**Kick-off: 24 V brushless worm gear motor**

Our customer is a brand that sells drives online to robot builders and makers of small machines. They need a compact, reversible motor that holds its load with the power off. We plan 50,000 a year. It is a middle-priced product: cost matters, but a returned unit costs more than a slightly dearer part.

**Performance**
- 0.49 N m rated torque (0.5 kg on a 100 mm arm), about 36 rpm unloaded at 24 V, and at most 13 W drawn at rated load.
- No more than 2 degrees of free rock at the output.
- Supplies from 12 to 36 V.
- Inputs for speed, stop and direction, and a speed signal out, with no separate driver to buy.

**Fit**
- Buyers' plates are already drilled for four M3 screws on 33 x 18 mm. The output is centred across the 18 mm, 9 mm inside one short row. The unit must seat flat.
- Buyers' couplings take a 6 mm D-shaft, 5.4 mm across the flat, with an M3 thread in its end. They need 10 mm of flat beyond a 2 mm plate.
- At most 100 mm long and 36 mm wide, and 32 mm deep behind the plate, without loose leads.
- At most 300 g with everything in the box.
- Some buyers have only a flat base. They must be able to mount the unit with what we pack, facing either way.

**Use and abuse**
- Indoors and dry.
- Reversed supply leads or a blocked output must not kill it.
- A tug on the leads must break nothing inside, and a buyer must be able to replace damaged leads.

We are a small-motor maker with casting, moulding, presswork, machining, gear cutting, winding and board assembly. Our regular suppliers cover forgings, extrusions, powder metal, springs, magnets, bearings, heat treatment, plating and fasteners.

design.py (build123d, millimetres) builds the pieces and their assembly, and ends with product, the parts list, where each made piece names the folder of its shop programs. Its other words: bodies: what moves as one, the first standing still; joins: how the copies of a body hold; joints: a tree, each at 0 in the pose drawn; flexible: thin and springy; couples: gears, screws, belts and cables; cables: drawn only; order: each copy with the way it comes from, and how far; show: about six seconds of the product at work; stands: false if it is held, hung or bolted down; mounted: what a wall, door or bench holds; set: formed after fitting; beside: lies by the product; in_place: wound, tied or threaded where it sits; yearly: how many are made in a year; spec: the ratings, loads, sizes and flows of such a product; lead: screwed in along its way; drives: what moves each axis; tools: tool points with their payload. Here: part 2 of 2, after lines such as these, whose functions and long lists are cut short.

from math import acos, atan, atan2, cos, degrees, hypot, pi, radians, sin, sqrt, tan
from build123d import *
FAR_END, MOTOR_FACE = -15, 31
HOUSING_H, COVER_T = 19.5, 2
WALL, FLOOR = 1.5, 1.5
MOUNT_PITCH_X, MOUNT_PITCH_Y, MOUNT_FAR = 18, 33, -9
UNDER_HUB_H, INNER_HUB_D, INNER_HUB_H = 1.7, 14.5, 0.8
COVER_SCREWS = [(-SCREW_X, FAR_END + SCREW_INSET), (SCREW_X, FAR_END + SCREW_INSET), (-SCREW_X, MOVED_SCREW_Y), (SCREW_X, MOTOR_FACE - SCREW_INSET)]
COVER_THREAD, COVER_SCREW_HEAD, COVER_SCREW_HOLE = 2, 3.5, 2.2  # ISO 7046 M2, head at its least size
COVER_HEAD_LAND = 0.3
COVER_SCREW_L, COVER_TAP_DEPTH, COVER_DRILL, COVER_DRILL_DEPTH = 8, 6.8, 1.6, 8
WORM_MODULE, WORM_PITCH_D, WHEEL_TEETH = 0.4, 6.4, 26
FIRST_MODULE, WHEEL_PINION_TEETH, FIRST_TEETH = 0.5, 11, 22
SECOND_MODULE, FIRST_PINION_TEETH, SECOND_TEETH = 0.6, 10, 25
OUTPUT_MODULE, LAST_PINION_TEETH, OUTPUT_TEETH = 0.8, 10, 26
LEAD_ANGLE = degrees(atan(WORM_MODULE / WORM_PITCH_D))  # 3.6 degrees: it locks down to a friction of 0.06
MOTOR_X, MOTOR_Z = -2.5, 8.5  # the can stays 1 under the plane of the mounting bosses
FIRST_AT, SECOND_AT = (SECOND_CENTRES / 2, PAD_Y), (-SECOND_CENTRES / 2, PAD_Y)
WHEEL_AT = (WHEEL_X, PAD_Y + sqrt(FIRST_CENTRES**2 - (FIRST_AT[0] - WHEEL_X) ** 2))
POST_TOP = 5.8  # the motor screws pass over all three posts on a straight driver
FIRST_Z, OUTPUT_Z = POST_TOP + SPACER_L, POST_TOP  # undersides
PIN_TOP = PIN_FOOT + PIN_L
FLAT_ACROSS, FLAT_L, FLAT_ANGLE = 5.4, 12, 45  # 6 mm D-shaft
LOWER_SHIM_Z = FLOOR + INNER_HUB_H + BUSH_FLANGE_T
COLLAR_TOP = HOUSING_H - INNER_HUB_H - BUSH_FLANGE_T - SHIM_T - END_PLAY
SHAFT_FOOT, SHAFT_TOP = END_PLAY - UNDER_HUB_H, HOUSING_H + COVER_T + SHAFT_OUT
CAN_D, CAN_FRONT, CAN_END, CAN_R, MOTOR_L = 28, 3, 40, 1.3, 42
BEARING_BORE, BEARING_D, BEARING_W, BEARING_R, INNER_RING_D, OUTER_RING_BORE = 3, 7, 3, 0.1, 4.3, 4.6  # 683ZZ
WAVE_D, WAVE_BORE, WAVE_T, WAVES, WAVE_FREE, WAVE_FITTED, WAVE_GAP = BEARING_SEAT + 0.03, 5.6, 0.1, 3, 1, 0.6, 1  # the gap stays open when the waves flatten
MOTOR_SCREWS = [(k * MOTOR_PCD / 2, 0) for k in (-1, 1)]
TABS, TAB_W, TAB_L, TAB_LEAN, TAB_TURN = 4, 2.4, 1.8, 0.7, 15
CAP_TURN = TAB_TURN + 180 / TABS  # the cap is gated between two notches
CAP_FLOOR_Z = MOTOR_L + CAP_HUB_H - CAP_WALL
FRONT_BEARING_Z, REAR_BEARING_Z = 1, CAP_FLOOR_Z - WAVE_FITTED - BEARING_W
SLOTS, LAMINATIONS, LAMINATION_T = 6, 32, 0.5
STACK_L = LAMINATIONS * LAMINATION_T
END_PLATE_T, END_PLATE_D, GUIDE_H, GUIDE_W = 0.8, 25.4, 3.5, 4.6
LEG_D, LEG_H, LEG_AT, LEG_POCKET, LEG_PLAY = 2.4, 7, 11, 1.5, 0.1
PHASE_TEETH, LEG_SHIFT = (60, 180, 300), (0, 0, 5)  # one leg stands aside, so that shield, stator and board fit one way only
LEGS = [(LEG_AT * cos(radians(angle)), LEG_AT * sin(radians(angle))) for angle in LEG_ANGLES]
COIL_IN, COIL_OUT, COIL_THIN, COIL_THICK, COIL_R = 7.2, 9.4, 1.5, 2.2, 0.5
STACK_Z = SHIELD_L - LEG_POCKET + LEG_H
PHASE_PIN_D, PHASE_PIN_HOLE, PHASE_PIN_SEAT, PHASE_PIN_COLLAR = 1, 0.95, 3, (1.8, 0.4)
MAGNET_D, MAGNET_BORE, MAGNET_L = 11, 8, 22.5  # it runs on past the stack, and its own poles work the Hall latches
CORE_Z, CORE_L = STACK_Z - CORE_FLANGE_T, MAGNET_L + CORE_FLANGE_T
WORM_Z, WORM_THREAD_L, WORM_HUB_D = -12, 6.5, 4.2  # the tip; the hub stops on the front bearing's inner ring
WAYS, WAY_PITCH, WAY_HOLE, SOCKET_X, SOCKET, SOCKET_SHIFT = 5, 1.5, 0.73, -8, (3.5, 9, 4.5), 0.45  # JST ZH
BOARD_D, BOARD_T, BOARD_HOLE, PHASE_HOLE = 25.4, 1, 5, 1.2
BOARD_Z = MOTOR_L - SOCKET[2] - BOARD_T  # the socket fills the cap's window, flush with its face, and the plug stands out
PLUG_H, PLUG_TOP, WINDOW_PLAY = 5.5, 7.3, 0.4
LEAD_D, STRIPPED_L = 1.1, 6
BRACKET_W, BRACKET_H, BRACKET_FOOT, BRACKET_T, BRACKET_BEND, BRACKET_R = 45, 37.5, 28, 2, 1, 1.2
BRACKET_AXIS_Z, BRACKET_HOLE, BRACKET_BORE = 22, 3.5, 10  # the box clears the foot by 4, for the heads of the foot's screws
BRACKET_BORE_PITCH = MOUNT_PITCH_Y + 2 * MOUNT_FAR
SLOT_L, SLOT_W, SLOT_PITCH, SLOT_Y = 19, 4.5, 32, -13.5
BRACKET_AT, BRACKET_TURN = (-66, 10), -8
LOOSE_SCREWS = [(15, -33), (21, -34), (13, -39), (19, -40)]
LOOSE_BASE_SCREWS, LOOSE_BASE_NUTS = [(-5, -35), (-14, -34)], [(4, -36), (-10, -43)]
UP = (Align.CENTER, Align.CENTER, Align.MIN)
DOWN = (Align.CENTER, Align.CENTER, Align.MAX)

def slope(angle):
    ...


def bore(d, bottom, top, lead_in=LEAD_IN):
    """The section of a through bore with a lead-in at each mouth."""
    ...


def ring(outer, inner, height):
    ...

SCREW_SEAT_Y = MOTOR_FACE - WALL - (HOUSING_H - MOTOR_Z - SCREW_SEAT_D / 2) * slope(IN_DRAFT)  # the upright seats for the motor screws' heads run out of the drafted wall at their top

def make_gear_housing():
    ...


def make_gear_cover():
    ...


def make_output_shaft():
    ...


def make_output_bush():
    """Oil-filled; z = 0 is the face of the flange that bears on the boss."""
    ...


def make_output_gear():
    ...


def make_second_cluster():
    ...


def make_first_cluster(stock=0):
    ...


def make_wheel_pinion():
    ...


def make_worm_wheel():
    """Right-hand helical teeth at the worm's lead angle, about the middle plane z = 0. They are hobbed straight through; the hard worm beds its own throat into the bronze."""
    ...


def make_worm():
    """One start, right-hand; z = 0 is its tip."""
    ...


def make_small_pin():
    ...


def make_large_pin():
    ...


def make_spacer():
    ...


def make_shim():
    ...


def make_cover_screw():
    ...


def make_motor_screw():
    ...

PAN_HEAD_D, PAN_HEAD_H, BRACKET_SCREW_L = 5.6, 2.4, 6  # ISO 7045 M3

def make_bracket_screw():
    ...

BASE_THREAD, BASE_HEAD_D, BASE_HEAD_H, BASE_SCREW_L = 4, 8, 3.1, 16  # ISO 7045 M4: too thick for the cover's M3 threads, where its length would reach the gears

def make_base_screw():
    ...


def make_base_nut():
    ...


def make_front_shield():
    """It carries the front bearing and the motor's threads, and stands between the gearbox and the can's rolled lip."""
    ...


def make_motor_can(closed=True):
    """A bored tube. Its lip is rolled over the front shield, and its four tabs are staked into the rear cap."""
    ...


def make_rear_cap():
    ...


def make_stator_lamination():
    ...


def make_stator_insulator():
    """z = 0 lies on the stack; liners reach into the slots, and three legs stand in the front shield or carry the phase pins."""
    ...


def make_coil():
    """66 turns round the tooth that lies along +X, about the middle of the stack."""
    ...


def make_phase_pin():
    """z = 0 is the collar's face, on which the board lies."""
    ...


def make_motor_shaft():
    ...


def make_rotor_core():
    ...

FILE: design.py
def make_rotor_magnet():
    with BuildPart() as magnet:
        Cylinder(MAGNET_D / 2, MAGNET_L, align=UP)
        revolve(bore(MAGNET_BORE, 0, MAGNET_L, 0.2), Axis.Z, mode=Mode.SUBTRACT)
    return magnet.part


def make_bearing_inner_ring():
    return ring(INNER_RING_D, BEARING_BORE, BEARING_W)


def make_bearing_outer_ring():
    with BuildPart() as race:
        Cylinder(BEARING_D / 2, BEARING_W, align=UP)
        fillet(race.edges().filter_by(GeomType.CIRCLE), BEARING_R)
        Cylinder(OUTER_RING_BORE / 2, BEARING_W, align=UP, mode=Mode.SUBTRACT)
    return race.part


def make_wave_washer():
    """Split, so that it clings in the cap's seat. Drawn at its free height about z = 0, so that it reaches into the bearing and the cap that it presses apart."""
    rise = (WAVE_FREE - WAVE_T) / 2
    with BuildPart() as wave:
        for k in range(9):
            with BuildSketch(Plane.XZ.rotated((0, 0, k * 45 / WAVES))):
                with Locations(((WAVE_D + WAVE_BORE) / 4, rise * sin(k * pi / 4))):
                    Rectangle((WAVE_D - WAVE_BORE) / 2, WAVE_T)
        loft()
    with BuildPart() as washer:
        with PolarLocations(0, WAVES):
            add(wave.part)
        Box(WAVE_D, WAVE_GAP, 2 * WAVE_FREE, align=(Align.MIN, Align.CENTER, Align.CENTER), mode=Mode.SUBTRACT)
    return washer.part


WAY_Y = [(k - WAYS // 2) * WAY_PITCH for k in range(WAYS)]


def make_driver_board():
    with BuildPart() as board:
        with BuildSketch():
            Circle(BOARD_D / 2)
            Circle(BOARD_HOLE / 2, mode=Mode.SUBTRACT)
            with Locations(*LEGS):
                Circle(PHASE_HOLE / 2, mode=Mode.SUBTRACT)
            with Locations(*[(SOCKET_X, y) for y in WAY_Y]):
                Circle(WAY_HOLE / 2, mode=Mode.SUBTRACT)
        extrude(amount=BOARD_T)
    return board.part


def make_socket():
    """JST B5B-ZR, on the board's top face; the slot in one wall keys the plug."""
    deep, wide, high = SOCKET
    with BuildPart() as socket:
        with Locations((SOCKET_SHIFT, 0)):
            Box(deep, wide, high, align=UP)
        with Locations((SOCKET_SHIFT, 0, PLUG_TOP - PLUG_H)):
            Box(deep - 1, wide - 1, high, align=UP, mode=Mode.SUBTRACT)
            with Locations((deep / 2, 0)):
                Box(2, 1.2, high, align=UP, mode=Mode.SUBTRACT)
        with Locations(*[(0, y, -2.7) for y in WAY_Y]):
            Cylinder(0.25, 2.7 + high - 0.5, align=UP)
    return socket.part


def make_plug():
    """JST ZHR-5, drawn where it sits in the socket."""
    deep, wide, high = SOCKET
    with BuildPart() as plug:
        with Locations((SOCKET_SHIFT, 0, PLUG_TOP)):
            Box(deep - 1, wide - 1, PLUG_H, align=DOWN)
            Box(deep - 0.2, wide, 1, align=DOWN)
            with Locations((deep / 2 - 0.4, 0)):
                Box(0.6, 1, PLUG_H, align=DOWN)
        with Locations(*[(0, y) for y in WAY_Y]):
            Cylinder(0.25, high, align=UP, mode=Mode.SUBTRACT)
    return plug.part


TIE_BORE, TIE_WIRE, TIE_AT, TIE_HEADING = 5.8, 1.2, (31.5, 78.6), -35


def make_lead_tie():
    """A turn of coated wire round the bundle, which runs along X, with its two twisted ends."""
    r = (TIE_BORE + TIE_WIRE) / 2
    with BuildPart() as tie:
        Torus(r, TIE_WIRE / 2, rotation=(0, 90, 0))
        with Locations(Rot(20, 0, 0) * Pos(0, 0, r + 0.2)):
            Sphere(0.8)
            for lean in (-65, 85):
                Cylinder(TIE_WIRE / 2 - 0.05, 2.4, rotation=(0, lean, 0), align=UP)
    return tie.part


# ---------------------------------------------------------------- bracket


def make_bracket():
    with BuildPart() as bracket:
        with BuildSketch(Plane.YZ) as section:
            Polygon((-BRACKET_FOOT, 0), (BRACKET_T, 0), (BRACKET_T, BRACKET_H), (0, BRACKET_H), (0, BRACKET_T), (-BRACKET_FOOT, BRACKET_T), align=None)
            fillet(section.vertices().sort_by_distance((0, BRACKET_T, 0))[0], BRACKET_BEND)
            fillet(section.vertices().sort_by_distance((BRACKET_T, 0, 0))[0], BRACKET_BEND + BRACKET_T)
        extrude(amount=BRACKET_W / 2, both=True)
        fillet(bracket.edges().filter_by(Axis.Y).group_by(Axis.Z)[-1] + bracket.edges().filter_by(Axis.Z).group_by(Axis.Y)[0], BRACKET_R)
        with BuildSketch(Plane.XZ):
            with Locations((0, BRACKET_AXIS_Z)):
                with GridLocations(MOUNT_PITCH_Y, MOUNT_PITCH_X, 2, 2):
                    Circle(BRACKET_HOLE / 2)
                with GridLocations(BRACKET_BORE_PITCH, 0, 2, 1):
                    Circle(BRACKET_BORE / 2)
        extrude(amount=-BRACKET_T, mode=Mode.SUBTRACT)
        with BuildSketch():
            with Locations((0, SLOT_Y)), GridLocations(SLOT_PITCH, 0, 2, 1):
                SlotOverall(SLOT_L, SLOT_W, rotation=90)
        extrude(amount=BRACKET_T, mode=Mode.SUBTRACT)
    return bracket.part


# ---------------------------------------------------------------- places


def meshed(angle, teeth, at, mate_teeth, mate_at):
    """The angle of a gear at mate_at whose gaps meet the teeth of the gear at `at`."""
    toward = degrees(atan2(mate_at[1] - at[1], mate_at[0] - at[0]))
    return toward + 180 + 180 / mate_teeth + (toward - angle) * teeth / mate_teeth


SECOND_ANGLE = meshed(FLAT_ANGLE, OUTPUT_TEETH, (0, 0), LAST_PINION_TEETH, SECOND_AT)
FIRST_ANGLE = meshed(SECOND_ANGLE, SECOND_TEETH, SECOND_AT, FIRST_PINION_TEETH, FIRST_AT)
PINION_ANGLE = meshed(FIRST_ANGLE, FIRST_TEETH, FIRST_AT, WHEEL_PINION_TEETH, WHEEL_AT)
LIFT = CAN_D / 2 - MOTOR_Z
BOX = Pos(0, 0, LIFT)
MOTOR = Location(Plane(origin=(MOTOR_X, MOTOR_FACE, LIFT + MOTOR_Z), x_dir=(1, 0, 0), z_dir=(0, 1, 0)))
BRACKET = Pos(*BRACKET_AT) * Rot(0, 0, BRACKET_TURN)
TIE = Pos(*TIE_AT, TIE_BORE / 2 + TIE_WIRE) * Rot(0, 0, TIE_HEADING)
FLIP = Rot(180, 0, 0)

# ---------------------------------------------------------------- leads and winding wires


def way(place, at, heading):
    """A point of a cable and its direction, given in that place's coordinates."""
    here = (place * Pos(*at)).position
    return here, (place * Pos(*at) * Pos(*heading)).position - here


def cable(d, finish, *points):
    """Plain points take their direction from their neighbours."""
    at = [p[0] if isinstance(p[0], Vector) else Vector(p) for p in points]
    through = []
    for k, p in enumerate(points):
        heading = p[1] if isinstance(p[0], Vector) else (at[min(k + 1, len(at) - 1)] - at[k]).normalized() + (at[k] - at[k - 1]).normalized() if 0 < k < len(at) - 1 else at[k] - at[k - 1]
        through.append(["frame", [round(v, 2) for v in at[k]], [round(v, 3) for v in heading.normalized()]])
    return {"d": d, "finish": finish, "through": through}


def tied(across, up, sense=1):
    return way(TIE, (0, across, up), (sense, 0, 0))


def lead(number, colour, *points):
    """A lead from its way in the plug, and its stripped end."""
    wire = cable(LEAD_D, f"{colour} plastic", way(MOTOR, (SOCKET_X, WAY_Y[number - 1], BOARD_Z + BOARD_T + PLUG_TOP), (0, 0, 1)), *points)
    _, end, heading = wire["through"][-1]
    end, heading = Vector(end), Vector(heading)
    return [wire, cable(0.5, "tin", (end, heading), (end + heading * STRIPPED_L, heading))]


def leads():
    return [
        *lead(1, "#b82a3a", (-9, 79.5, 17.6), (-4, 82.5, 19), (2, 84.3, 18.8), (13.5, 87, 14), (23.5, 85, 8), tied(1.25, 0.36), (40.5, 74.5, 2.8), (49.5, 71.5, 2), (59.5, 70, 1.5),
              (66, 65.5, 2.5), (64, 60, 4.5), (56.5, 60.5, 5), (48.5, 65.5, 4.5), (39.5, 72, 4.3), tied(-1.25, 0.36, -1), (23.5, 83, 3), (13.5, 85, 0.7), (6.5, 85, 0.7)),
        *lead(2, "#1c1a1e", (-7.5, 80.5, 15.5), (1.5, 83, 15), (13.5, 86, 10), (23.5, 86.5, 4.5), tied(1.25, -1.8), (40.5, 76, 1), (49.5, 73, 0.6), (57.5, 69, 0.6), (63, 65, 0.8)),
        *lead(3, "#2c48a0", (-7.5, 80.3, 14), (1.5, 82, 13.5), (13.5, 83.5, 10), (23.5, 83, 7), tied(-0.62, 1.45), (40.5, 73.5, 5.6), (48.5, 66.5, 6.5), (55.5, 60, 8), (62, 58.5, 7.5),
              (65, 64, 5), (60, 68, 3.5), (50.5, 68.5, 3.5), (40.5, 73, 3), tied(-0.62, -0.72, -1), (23.5, 84.5, 1.8), (11.5, 83, 0.6), (-1.5, 78.5, 0.6), (-10, 72.5, 0.6), (-13.5, 68.5, 0.6), (-15.5, 64.5, 0.6)),
        *lead(4, "#e0a826", (-7.5, 80.3, 12.5), (1.5, 83, 11.5), (13.5, 88, 6), (24.5, 87.5, 3), tied(1.87, -0.72), (40.5, 79.5, 2.5), (49, 80.5, 3), (55, 79.5, 4), (60, 77.5, 4), (62.5, 73.5, 4),
              (60, 67.5, 2.3), (53.5, 65, 0.6), (45, 66.5, 0.6), (38.5, 72, 0.8), tied(-1.25, -1.8, -1), (25.5, 82, 0.8), (19.5, 80.5, 0.8), (19.5, 74.5, 1), (26.5, 73, 2), (38.5, 70, 3), (48.5, 64.5, 3),
              (56.5, 58.5, 3), (65, 57, 3), (70.5, 59.5, 3), (73, 65.5, 3), (71, 71.5, 3), (66.5, 74.5, 2.5)),
        *lead(5, "#1f8a78", (-7.5, 80.3, 11), (1.5, 81.5, 10), (13.5, 82, 8.5), (23.5, 84, 7), tied(0.62, 1.45), (39.5, 76, 5.8), (47, 73, 6.5), (57.5, 71.5, 7), (67.5, 68.5, 7), (71.5, 62.5, 6), (69, 56.5, 4),
              (63, 54, 2), (54.5, 57, 1), (46, 61.5, 0.6), (35.5, 67.5, 0.6), (25.5, 71, 0.6), (17.5, 74, 2.5), (16, 81, 4), (23.5, 85, 5), tied(0, 0.36), (42.5, 75.5, 4.5), (50.5, 74, 4.2), (56.5, 73, 3.5)),
    ]


def winding_wires():
    """Each phase runs from its pin round one tooth, over the front round the opposite tooth, and to the star point."""
    wires, d = [], 0.22
    rear, front, r = STACK_Z + STACK_L + END_PLATE_T, STACK_Z - END_PLATE_T, END_PLATE_D / 2 - 0.1

    def on(angle, at, heading):
        return way(MOTOR * Rot(0, 0, PHASE_TEETH[0] + angle), at, heading)

    for k in range(SLOTS // 2):
        first, rise = k * 720 / SLOTS, BOARD_Z - PHASE_PIN_COLLAR[1] - 0.6
        wires.append(cable(d, "copper", on(first, (COIL_IN + 0.8, 0, rear + COIL_THIN + 0.3), (0, 0, 1)), on(first + LEG_SHIFT[k], (LEG_AT - PHASE_PIN_D / 2, 0, rise), (1, 0, 0))))
        over = front - 0.4 - 0.35 * k
        wires.append(cable(d, "copper", on(first, (COIL_OUT, 3, over), (1, 0.6, 0)), *[on(first + a, (r, 0, over), (0, 1, 0)) for a in range(30, 180, 30)],
                           on(first + 180, (COIL_OUT, -3, over), (-1, 0.6, 0))))
    for first in (60, 180):
        over = rear + 0.4 + first / 360
        wires.append(cable(d, "copper", on(first, (COIL_OUT, 3, over), (1, 0.6, 0)), *[on(first + a, (r, 0, over), (0, 1, 0)) for a in (30, 60, 90)],
                           on(first + 120, (COIL_OUT, -3, over), (-1, 0.6, 0))))
    return wires


if __name__ == "__main__":
    bush, shim, small_pin, cover_screw, motor_screw = make_output_bush(), make_shim(), make_small_pin(), make_cover_screw(), make_motor_screw()
    lamination, insulator, coil, phase_pin = make_stator_lamination(), make_stator_insulator(), make_coil(), make_phase_pin()
    inner_ring, outer_ring, bracket_screw = make_bearing_inner_ring(), make_bearing_outer_ring(), make_bracket_screw()
    base_screw, base_nut = make_base_screw(), make_base_nut()
    assembly = Compound(children=[
        BOX * make_gear_housing(),  # Gear housing-1
        BOX * Pos(0, 0, HOUSING_H) * make_gear_cover(),  # Gear cover-1
        *[BOX * Pos(*at, HOUSING_H + COVER_T) * cover_screw for at in COVER_SCREWS],  # Cover screw
        BOX * Pos(0, 0, FLOOR + INNER_HUB_H) * FLIP * bush,  # Output bush-1
        BOX * Pos(0, 0, HOUSING_H - INNER_HUB_H) * bush,  # Output bush-2
        BOX * Rot(0, 0, FLAT_ANGLE) * make_output_shaft(),  # Output shaft-1
        BOX * Pos(0, 0, OUTPUT_Z) * Rot(0, 0, FLAT_ANGLE) * make_output_gear(),  # Output gear-1
        *[BOX * Pos(0, 0, z) * shim for z in (LOWER_SHIM_Z, COLLAR_TOP)],  # Shim
        *[BOX * Pos(*at, PIN_TOP) * small_pin for at in (WHEEL_AT, FIRST_AT)],  # Small gear pin
        BOX * Pos(*SECOND_AT, PIN_TOP) * make_large_pin(),  # Large gear pin-1
        BOX * Pos(*FIRST_AT, POST_TOP) * make_spacer(),  # Gear spacer-1
        BOX * Pos(*SECOND_AT, POST_TOP) * Rot(0, 0, SECOND_ANGLE) * make_second_cluster(),  # Second cluster gear-1
        BOX * Pos(*FIRST_AT, FIRST_Z) * Rot(0, 0, FIRST_ANGLE) * make_first_cluster(),  # First cluster gear-1
        BOX * Pos(*WHEEL_AT, POST_TOP) * Rot(0, 0, PINION_ANGLE) * make_wheel_pinion(),  # Wheel pinion-1
        BOX * Pos(*WHEEL_AT, MOTOR_Z) * make_worm_wheel(),  # Worm wheel-1
        MOTOR * Pos(0, 0, WORM_Z) * make_worm(),  # Worm-1
        MOTOR * make_front_shield(),  # Front shield-1
        MOTOR * Rot(0, 0, TAB_TURN) * make_motor_can(),  # Motor can-1
        *[BOX * Pos(MOTOR_X + x, SCREW_SEAT_Y, MOTOR_Z) * Rot(90, 0, 0) * motor_screw for x, _ in MOTOR_SCREWS],  # Motor screw
        MOTOR * Pos(0, 0, CAN_END) * Rot(0, 0, CAP_TURN) * make_rear_cap(),  # Rear cap-1
        *[MOTOR * Pos(0, 0, STACK_Z + k * LAMINATION_T) * lamination for k in range(LAMINATIONS)],  # Stator lamination
        MOTOR * Pos(0, 0, STACK_Z) * FLIP * insulator,  # Stator insulator-1
        MOTOR * Pos(0, 0, STACK_Z + STACK_L) * insulator,  # Stator insulator-2
        *[MOTOR * Pos(0, 0, STACK_Z + STACK_L / 2) * place * coil for place in PolarLocations(0, SLOTS)],  # Coil
        *[MOTOR * Pos(*at, BOARD_Z) * phase_pin for at in LEGS],  # Phase pin
        MOTOR * make_motor_shaft(),  # Motor shaft-1
        MOTOR * Pos(0, 0, CORE_Z) * make_rotor_core(),  # Rotor core-1
        MOTOR * Pos(0, 0, STACK_Z) * make_rotor_magnet(),  # Rotor magnet-1
        *[MOTOR * Pos(0, 0, z) * inner_ring for z in (FRONT_BEARING_Z, REAR_BEARING_Z)],  # Bearing inner ring
        *[MOTOR * Pos(0, 0, z) * outer_ring for z in (FRONT_BEARING_Z, REAR_BEARING_Z)],  # Bearing outer ring
        MOTOR * Pos(0, 0, CAP_FLOOR_Z - WAVE_FITTED / 2) * make_wave_washer(),  # Wave washer-1
        MOTOR * Pos(0, 0, BOARD_Z) * make_driver_board(),  # Driver board-1
        MOTOR * Pos(SOCKET_X, 0, BOARD_Z + BOARD_T) * make_socket(),  # Lead socket-1
        MOTOR * Pos(SOCKET_X, 0, BOARD_Z + BOARD_T) * make_plug(),  # Lead plug-1
        TIE * make_lead_tie(),  # Lead tie-1
        BRACKET * make_bracket(),  # Bracket-1
        *[BRACKET * Pos(*at, PAN_HEAD_H) * FLIP * bracket_screw for at in LOOSE_SCREWS],  # Bracket screw
        *[BRACKET * Pos(*at, BASE_HEAD_H) * FLIP * base_screw for at in LOOSE_BASE_SCREWS],  # Base screw
        *[BRACKET * Pos(*at, 0) * base_nut for at in LOOSE_BASE_NUTS],  # Base nut
    ])


def copies(name, count):
    return [f"{name}-{k + 1}" for k in range(count)]


def hinge(name, body, at):
    return {"name": name, "type": "hinge", "on": "frame", "moves": body, "at": [*at, LIFT + MOTOR_Z], "axis": [0, 0, 1]}


def put(names, side, travel):
    return {"put": [names] if isinstance(names, str) else names, "from": side, "travel": travel}


def made(folder, material, finish):
    return {"folder": folder, "material": material, "finish": finish}


ABOVE, BELOW, REAR, FRONT = [0, 0, 1], [0, 0, -1], [0, 1, 0], [0, -1, 0]
LOOSE = ["Bracket-1", *copies("Bracket screw", 4), *copies("Base screw", 2), *copies("Base nut", 2)]
SHEETS = copies("Stator lamination", LAMINATIONS)
BALL_BEARING = "BEARING 683"

product = {
    "name": "Brushless worm gear motor with bracket",
    "yearly": 50000,
    "pieces": {
        "Gear housing": made("gear_housing", "zinc", "zinc"),
        "Gear cover": made("gear_cover", "zinc", "zinc"),
        "Output shaft": made("output_shaft", "steel C45", "steel"),
        "Output gear": made("output_gear", "sintered steel", "steel"),
        "Second cluster gear": made("second_cluster_gear", "sintered steel", "steel"),
        "First cluster gear": made("first_cluster_gear", "alloy steel 42CrMo4", "steel"),
        "Wheel pinion": made("wheel_pinion", "steel C45", "steel"),
        "Worm wheel": made("worm_wheel", "phosphor bronze", "bronze"),
        "Worm": made("worm", "case-hardening steel 16MnCr5", "steel"),
        "Front shield": made("front_shield", "zinc", "zinc"),
        "Motor can": made("motor_can", "mild steel S235", "zinc steel") | {"set": True},
        "Rear cap": made("rear_cap", "zinc", "zinc"),
        "Stator lamination": made("stator_lamination", "electrical steel M400-50A", "steel"),
        "Stator insulator": made("stator_insulator", "PA6", "black plastic"),
        "Motor shaft": made("motor_shaft", "stainless steel 420", "stainless steel"),
        "Rotor core": made("rotor_core", "free-cutting steel 11SMnPb30", "steel"),
        "Driver board": made("driver_board", "FR4", "green plastic"),
        "Bracket": made("bracket", "steel DC01", "zinc steel"),
        "Coil": {"bought": "enamelled copper winding wire 0.2, 66 turns, 1.8 ohm", "material": "copper", "finish": "copper", "grams": 1},
        "Rotor magnet": {"bought": "bonded neodymium ring magnet 11 x 8 x 22.5, four poles", "material": "neodymium", "finish": "dark grey paint", "grams": 5.9},
        "Phase pin": {"bought": "tinned brass terminal pin 1 x 6.5 with collar and barbs", "material": "brass", "finish": "tin", "grams": 0.05},
        "Bearing inner ring": {"bought": BALL_BEARING},
        "Bearing outer ring": {"bought": BALL_BEARING},
        "Wave washer": {"bought": "split bearing preload wave washer for a 7 bore, 5.6 inside, 0.1 thick, 1 free, 5 N", "material": "spring steel", "finish": "steel", "grams": 0.01, "flexible": True},
        "Output bush": {"bought": "oil-filled sintered iron flanged bush ISO 2795 6 x 10 x 6", "material": "sintered steel", "finish": "steel", "grams": 2.9},
        "Small gear pin": {"bought": "hardened and ground needle roller ISO 3096 3 x 17.8, flat ends", "material": "bearing steel 100Cr6", "finish": "steel", "grams": 1},
        "Large gear pin": {"bought": "hardened and ground needle roller ISO 3096 3.5 x 17.8, flat ends", "material": "bearing steel 100Cr6", "finish": "steel", "grams": 1.3},
        "Gear spacer": {"bought": "plain brass spacer 3.2 x 5 x 6.5", "material": "brass", "finish": "brass", "grams": 0.6},
        "Shim": {"bought": "shim washer DIN 988 6 x 12 x 0.3", "material": "spring steel", "finish": "steel", "grams": 0.2},
        "Lead socket": {"bought": "keyed socket JST B5B-ZR, 5 ways, 1 A", "material": "PA6", "finish": "white plastic", "grams": 0.2},
        "Lead plug": {"bought": "keyed plug JST ZHR-5 with five crimped leads, 26 AWG, 1 A", "material": "PA6", "finish": "white plastic", "grams": 0.3},
        "Lead tie": {"bought": "twist tie, PVC on steel wire", "material": "PVC", "finish": "black plastic", "grams": 0.1},
        "Cover screw": {"bought": "countersunk cross-recess screw ISO 7046 M2 x 8, with locking patch", "material": "steel", "finish": "nickel", "grams": 0.2,
                        "threads": [{"male": True, "d": COVER_THREAD, "pitch": 0.4, "from": [0, 0, -1], "to": [0, 0, COVER_HEAD_LAND - COVER_SCREW_L]}]},
        "Motor screw": {"bought": "ISO7380 M2.5x8"},  # set with thread locker, which is not drawn
        "Bracket screw": {"bought": "ISO7045 M3x6", "finish": "steel"},
        "Base screw": {"bought": "ISO7045 M4x16", "finish": "steel"},
        "Base nut": {"bought": "hexagon nut ISO 4032 M4", "material": "steel", "finish": "steel", "grams": 0.8},
    },
    "bodies": {
        "frame": ["Gear housing-1"],
        "output": ["Output shaft-1", "Output gear-1", *copies("Shim", 2)],
        "second cluster": ["Second cluster gear-1"],
        "first cluster": ["First cluster gear-1"],
        "worm wheel": ["Worm wheel-1", "Wheel pinion-1"],
        "rotor": ["Motor shaft-1", "Rotor core-1", "Rotor magnet-1", "Worm-1", *copies("Bearing inner ring", 2)],
    },
    "joins": [
        ["Output bush-1", "Gear housing-1", "press"],
        ["Output bush-2", "Gear cover-1", "press"],
        *[[name, "Gear housing-1", "press"] for name in (*copies("Small gear pin", 2), "Large gear pin-1")],
        ["Output gear-1", "Output shaft-1", "glue"],
        ["Worm wheel-1", "Wheel pinion-1", "press"],
        *[[name, "Motor shaft-1", "press"] for name in ("Worm-1", "Rotor core-1", *copies("Bearing inner ring", 2))],
        ["Rotor magnet-1", "Rotor core-1", "glue"],
        ["Bearing outer ring-1", "Front shield-1", "glue"],
        ["Bearing outer ring-2", "Rear cap-1", "glue"],  # it slides to its place under the wave washer's preload, and retaining compound sets there
        ["Wave washer-1", "Rear cap-1", "press"],
        *[["Motor can-1", end, "stake"] for end in ("Front shield-1", "Rear cap-1")],
        *[[*pair, "press"] for pair in zip(SHEETS, SHEETS[1:])],
        *[[name, "Motor can-1", "glue"] for name in SHEETS],
        *[[name, end, "linked"] for name in copies("Coil", SLOTS) for end in copies("Stator insulator", 2)],
        *[[name, "Stator insulator-2", "press"] for name in copies("Phase pin", 3)],
        *[[name, "Driver board-1", "solder"] for name in (*copies("Phase pin", 3), "Lead socket-1")],
        ["Lead plug-1", "Lead socket-1", "press"],  # it holds by its contacts' friction and pulls out by hand
    ],
    "joints": [
        hinge("output", "output", (0, 0)),
        hinge("second cluster", "second cluster", SECOND_AT),
        hinge("first cluster", "first cluster", FIRST_AT),
        hinge("worm wheel", "worm wheel", WHEEL_AT),
        hinge("rotor", "rotor", (MOTOR_X, MOTOR_FACE + STACK_Z + STACK_L / 2)) | {"axis": REAR},
    ],
    "couples": [
        {"follows": "second cluster", "drive": "output", "ratio": -OUTPUT_TEETH / LAST_PINION_TEETH, "between": ["Second cluster gear-1", "Output gear-1"]},
        {"follows": "first cluster", "drive": "second cluster", "ratio": -SECOND_TEETH / FIRST_PINION_TEETH, "between": ["First cluster gear-1", "Second cluster gear-1"]},
        {"follows": "worm wheel", "drive": "first cluster", "ratio": -FIRST_TEETH / WHEEL_PINION_TEETH, "between": ["Wheel pinion-1", "First cluster gear-1"]},
        {"follows": "rotor", "drive": "worm wheel", "ratio": WHEEL_TEETH, "between": ["Worm-1", "Worm wheel-1"]},
    ],
    # Teeth and pins run in grease, which is not drawn
    # Peak: 0.9 A x 0.018 N m/A x 338 x 34%, at the driver's current limit. The worm holds the load without power.
    "drives": [{"joint": "output", "by": ["Coil-1", "Rotor magnet-1"], "rated": 0.49, "peak": 1.8, "speed": 216}],
    "tools": [{"on": "Output shaft-1", "at": [0, 0, LIFT + SHAFT_TOP], "payload_kg": 0.5}],
    # Rail: 24 V (12 to 36) from the user's supply, switch and fuse, on the red and black leads; 0.4 A at rated load, 0.9 A limit.
    # Above 37 V, Q7 parts the driver from the inlet, where D2 holds a surge under the 60 V that Q7 bears.
    # Q9 blocks a reversed supply, and passes the braking current back to the supply.
    # Rail: 5 V, 15 mA, from the regulator U5 to the Hall latches U2 to U4 and the temperature switch U7, which stops the motor at 95 C.
    # Motor: three half bridges, Q1 to Q6, through the three phase pins and the winding wires to the six coils in star.
    # Blue lead: speed and stop input of U1 (high cuts the bridge; low or open runs). Yellow: direction. Green: six pulses a rotor turn.
    "cables": [*leads(), *winding_wires()],
    "order": [
        {"group": "stack", "steps": [{"put": SHEETS[:1]}, *[put(name, REAR, 1) for name in SHEETS[1:]]]},  # the die does this, a sheet at each stroke
        {"group": "stator", "steps": [
            {"put": ["@stack"]},
            put("Stator insulator-1", FRONT, 10),
            put("Stator insulator-2", REAR, 10),
            put(copies("Phase pin", 3), REAR, 6),
            *[{"put": [name], "in_place": "wound"} for name in copies("Coil", SLOTS)],
        ]},
        {"group": "rotor", "steps": [
            {"put": ["Motor shaft-1"]},
            put("Rotor core-1", REAR, 34),
            put("Rotor magnet-1", REAR, 33),
            put(["Bearing inner ring-1", "Bearing outer ring-1"], FRONT, 18),
        ]},
        {"group": "board", "steps": [{"put": ["Driver board-1"]}, put("Lead socket-1", REAR, 6)]},
        {"group": "cap", "steps": [{"put": ["Rear cap-1"]}, put("Wave washer-1", FRONT, 6)]},
        {"group": "motor", "steps": [
            {"put": ["Motor can-1"]},
            put("Front shield-1", FRONT, 6),
            put("@stator", REAR, 39),
            put("@rotor", REAR, 56),
            put("@board", REAR, 12),
            put(["Bearing inner ring-2", "Bearing outer ring-2"], REAR, 6),  # the shaft's nose is backed
            put("@cap", REAR, 8),
            put("Worm-1", FRONT, 15),  # the shaft's rear end is backed through the cap
        ]},
        {"group": "wheel", "steps": [{"put": ["Wheel pinion-1"]}, put("Worm wheel-1", BELOW, 6)]},
        {"group": "output", "steps": [{"put": ["Output shaft-1"]}, put("Output gear-1", BELOW, 16)]},
        {"group": "cover", "steps": [{"put": ["Gear cover-1"]}, put("Output bush-2", BELOW, 22)]},
        {"put": ["Gear housing-1"]},
        put("Output bush-1", ABOVE, 24),
        put("@motor", REAR, 15),
        put(copies("Motor screw", 2), FRONT, 55),
        put([*copies("Small gear pin", 2), "Large gear pin-1"], ABOVE, 20),
        put("Gear spacer-1", ABOVE, 16),
        {"put": ["@wheel"], "from": ABOVE, "travel": 15, "lead": pi * WORM_MODULE * WHEEL_TEETH / slope(LEAD_ANGLE), "at": [*WHEEL_AT, LIFT + MOTOR_Z]},
        put("Shim-1", ABOVE, 20),
        put("@output", ABOVE, 25),
        put("Shim-2", ABOVE, 22),
        put("Second cluster gear-1", ABOVE, 16),
        put("First cluster gear-1", ABOVE, 10),
        put("@cover", ABOVE, 38),
        put(copies("Cover screw", 4), ABOVE, 10),
        put("Lead plug-1", REAR, 10),
        {"put": ["Lead tie-1"], "in_place": "tied"},
        put("Bracket-1", ABOVE, 10),
        put(copies("Bracket screw", 4), ABOVE, 10),
        put([*copies("Base screw", 2), *copies("Base nut", 2)], ABOVE, 10),
    ],
    "show": [{"move": {"output": 360}, "seconds": 2.5}, {"move": {"output": -180}, "seconds": 2.5}, {"move": {"output": 0}, "seconds": 1}],
    "stands": False,
    "mounted": ["Gear cover-1"],
    "beside": LOOSE,
    "spec": {
        "grams": 233,  # the unit; the bracket, loose screws and nuts add 49
        "volts": 24,
        "watts": 13,
        "mates": [["Gear cover-1", "M3"], ["Output shaft-1", "M3"]],
        "loads": [{"joint": "output", "newton_metres": 0.49}],
    },
}
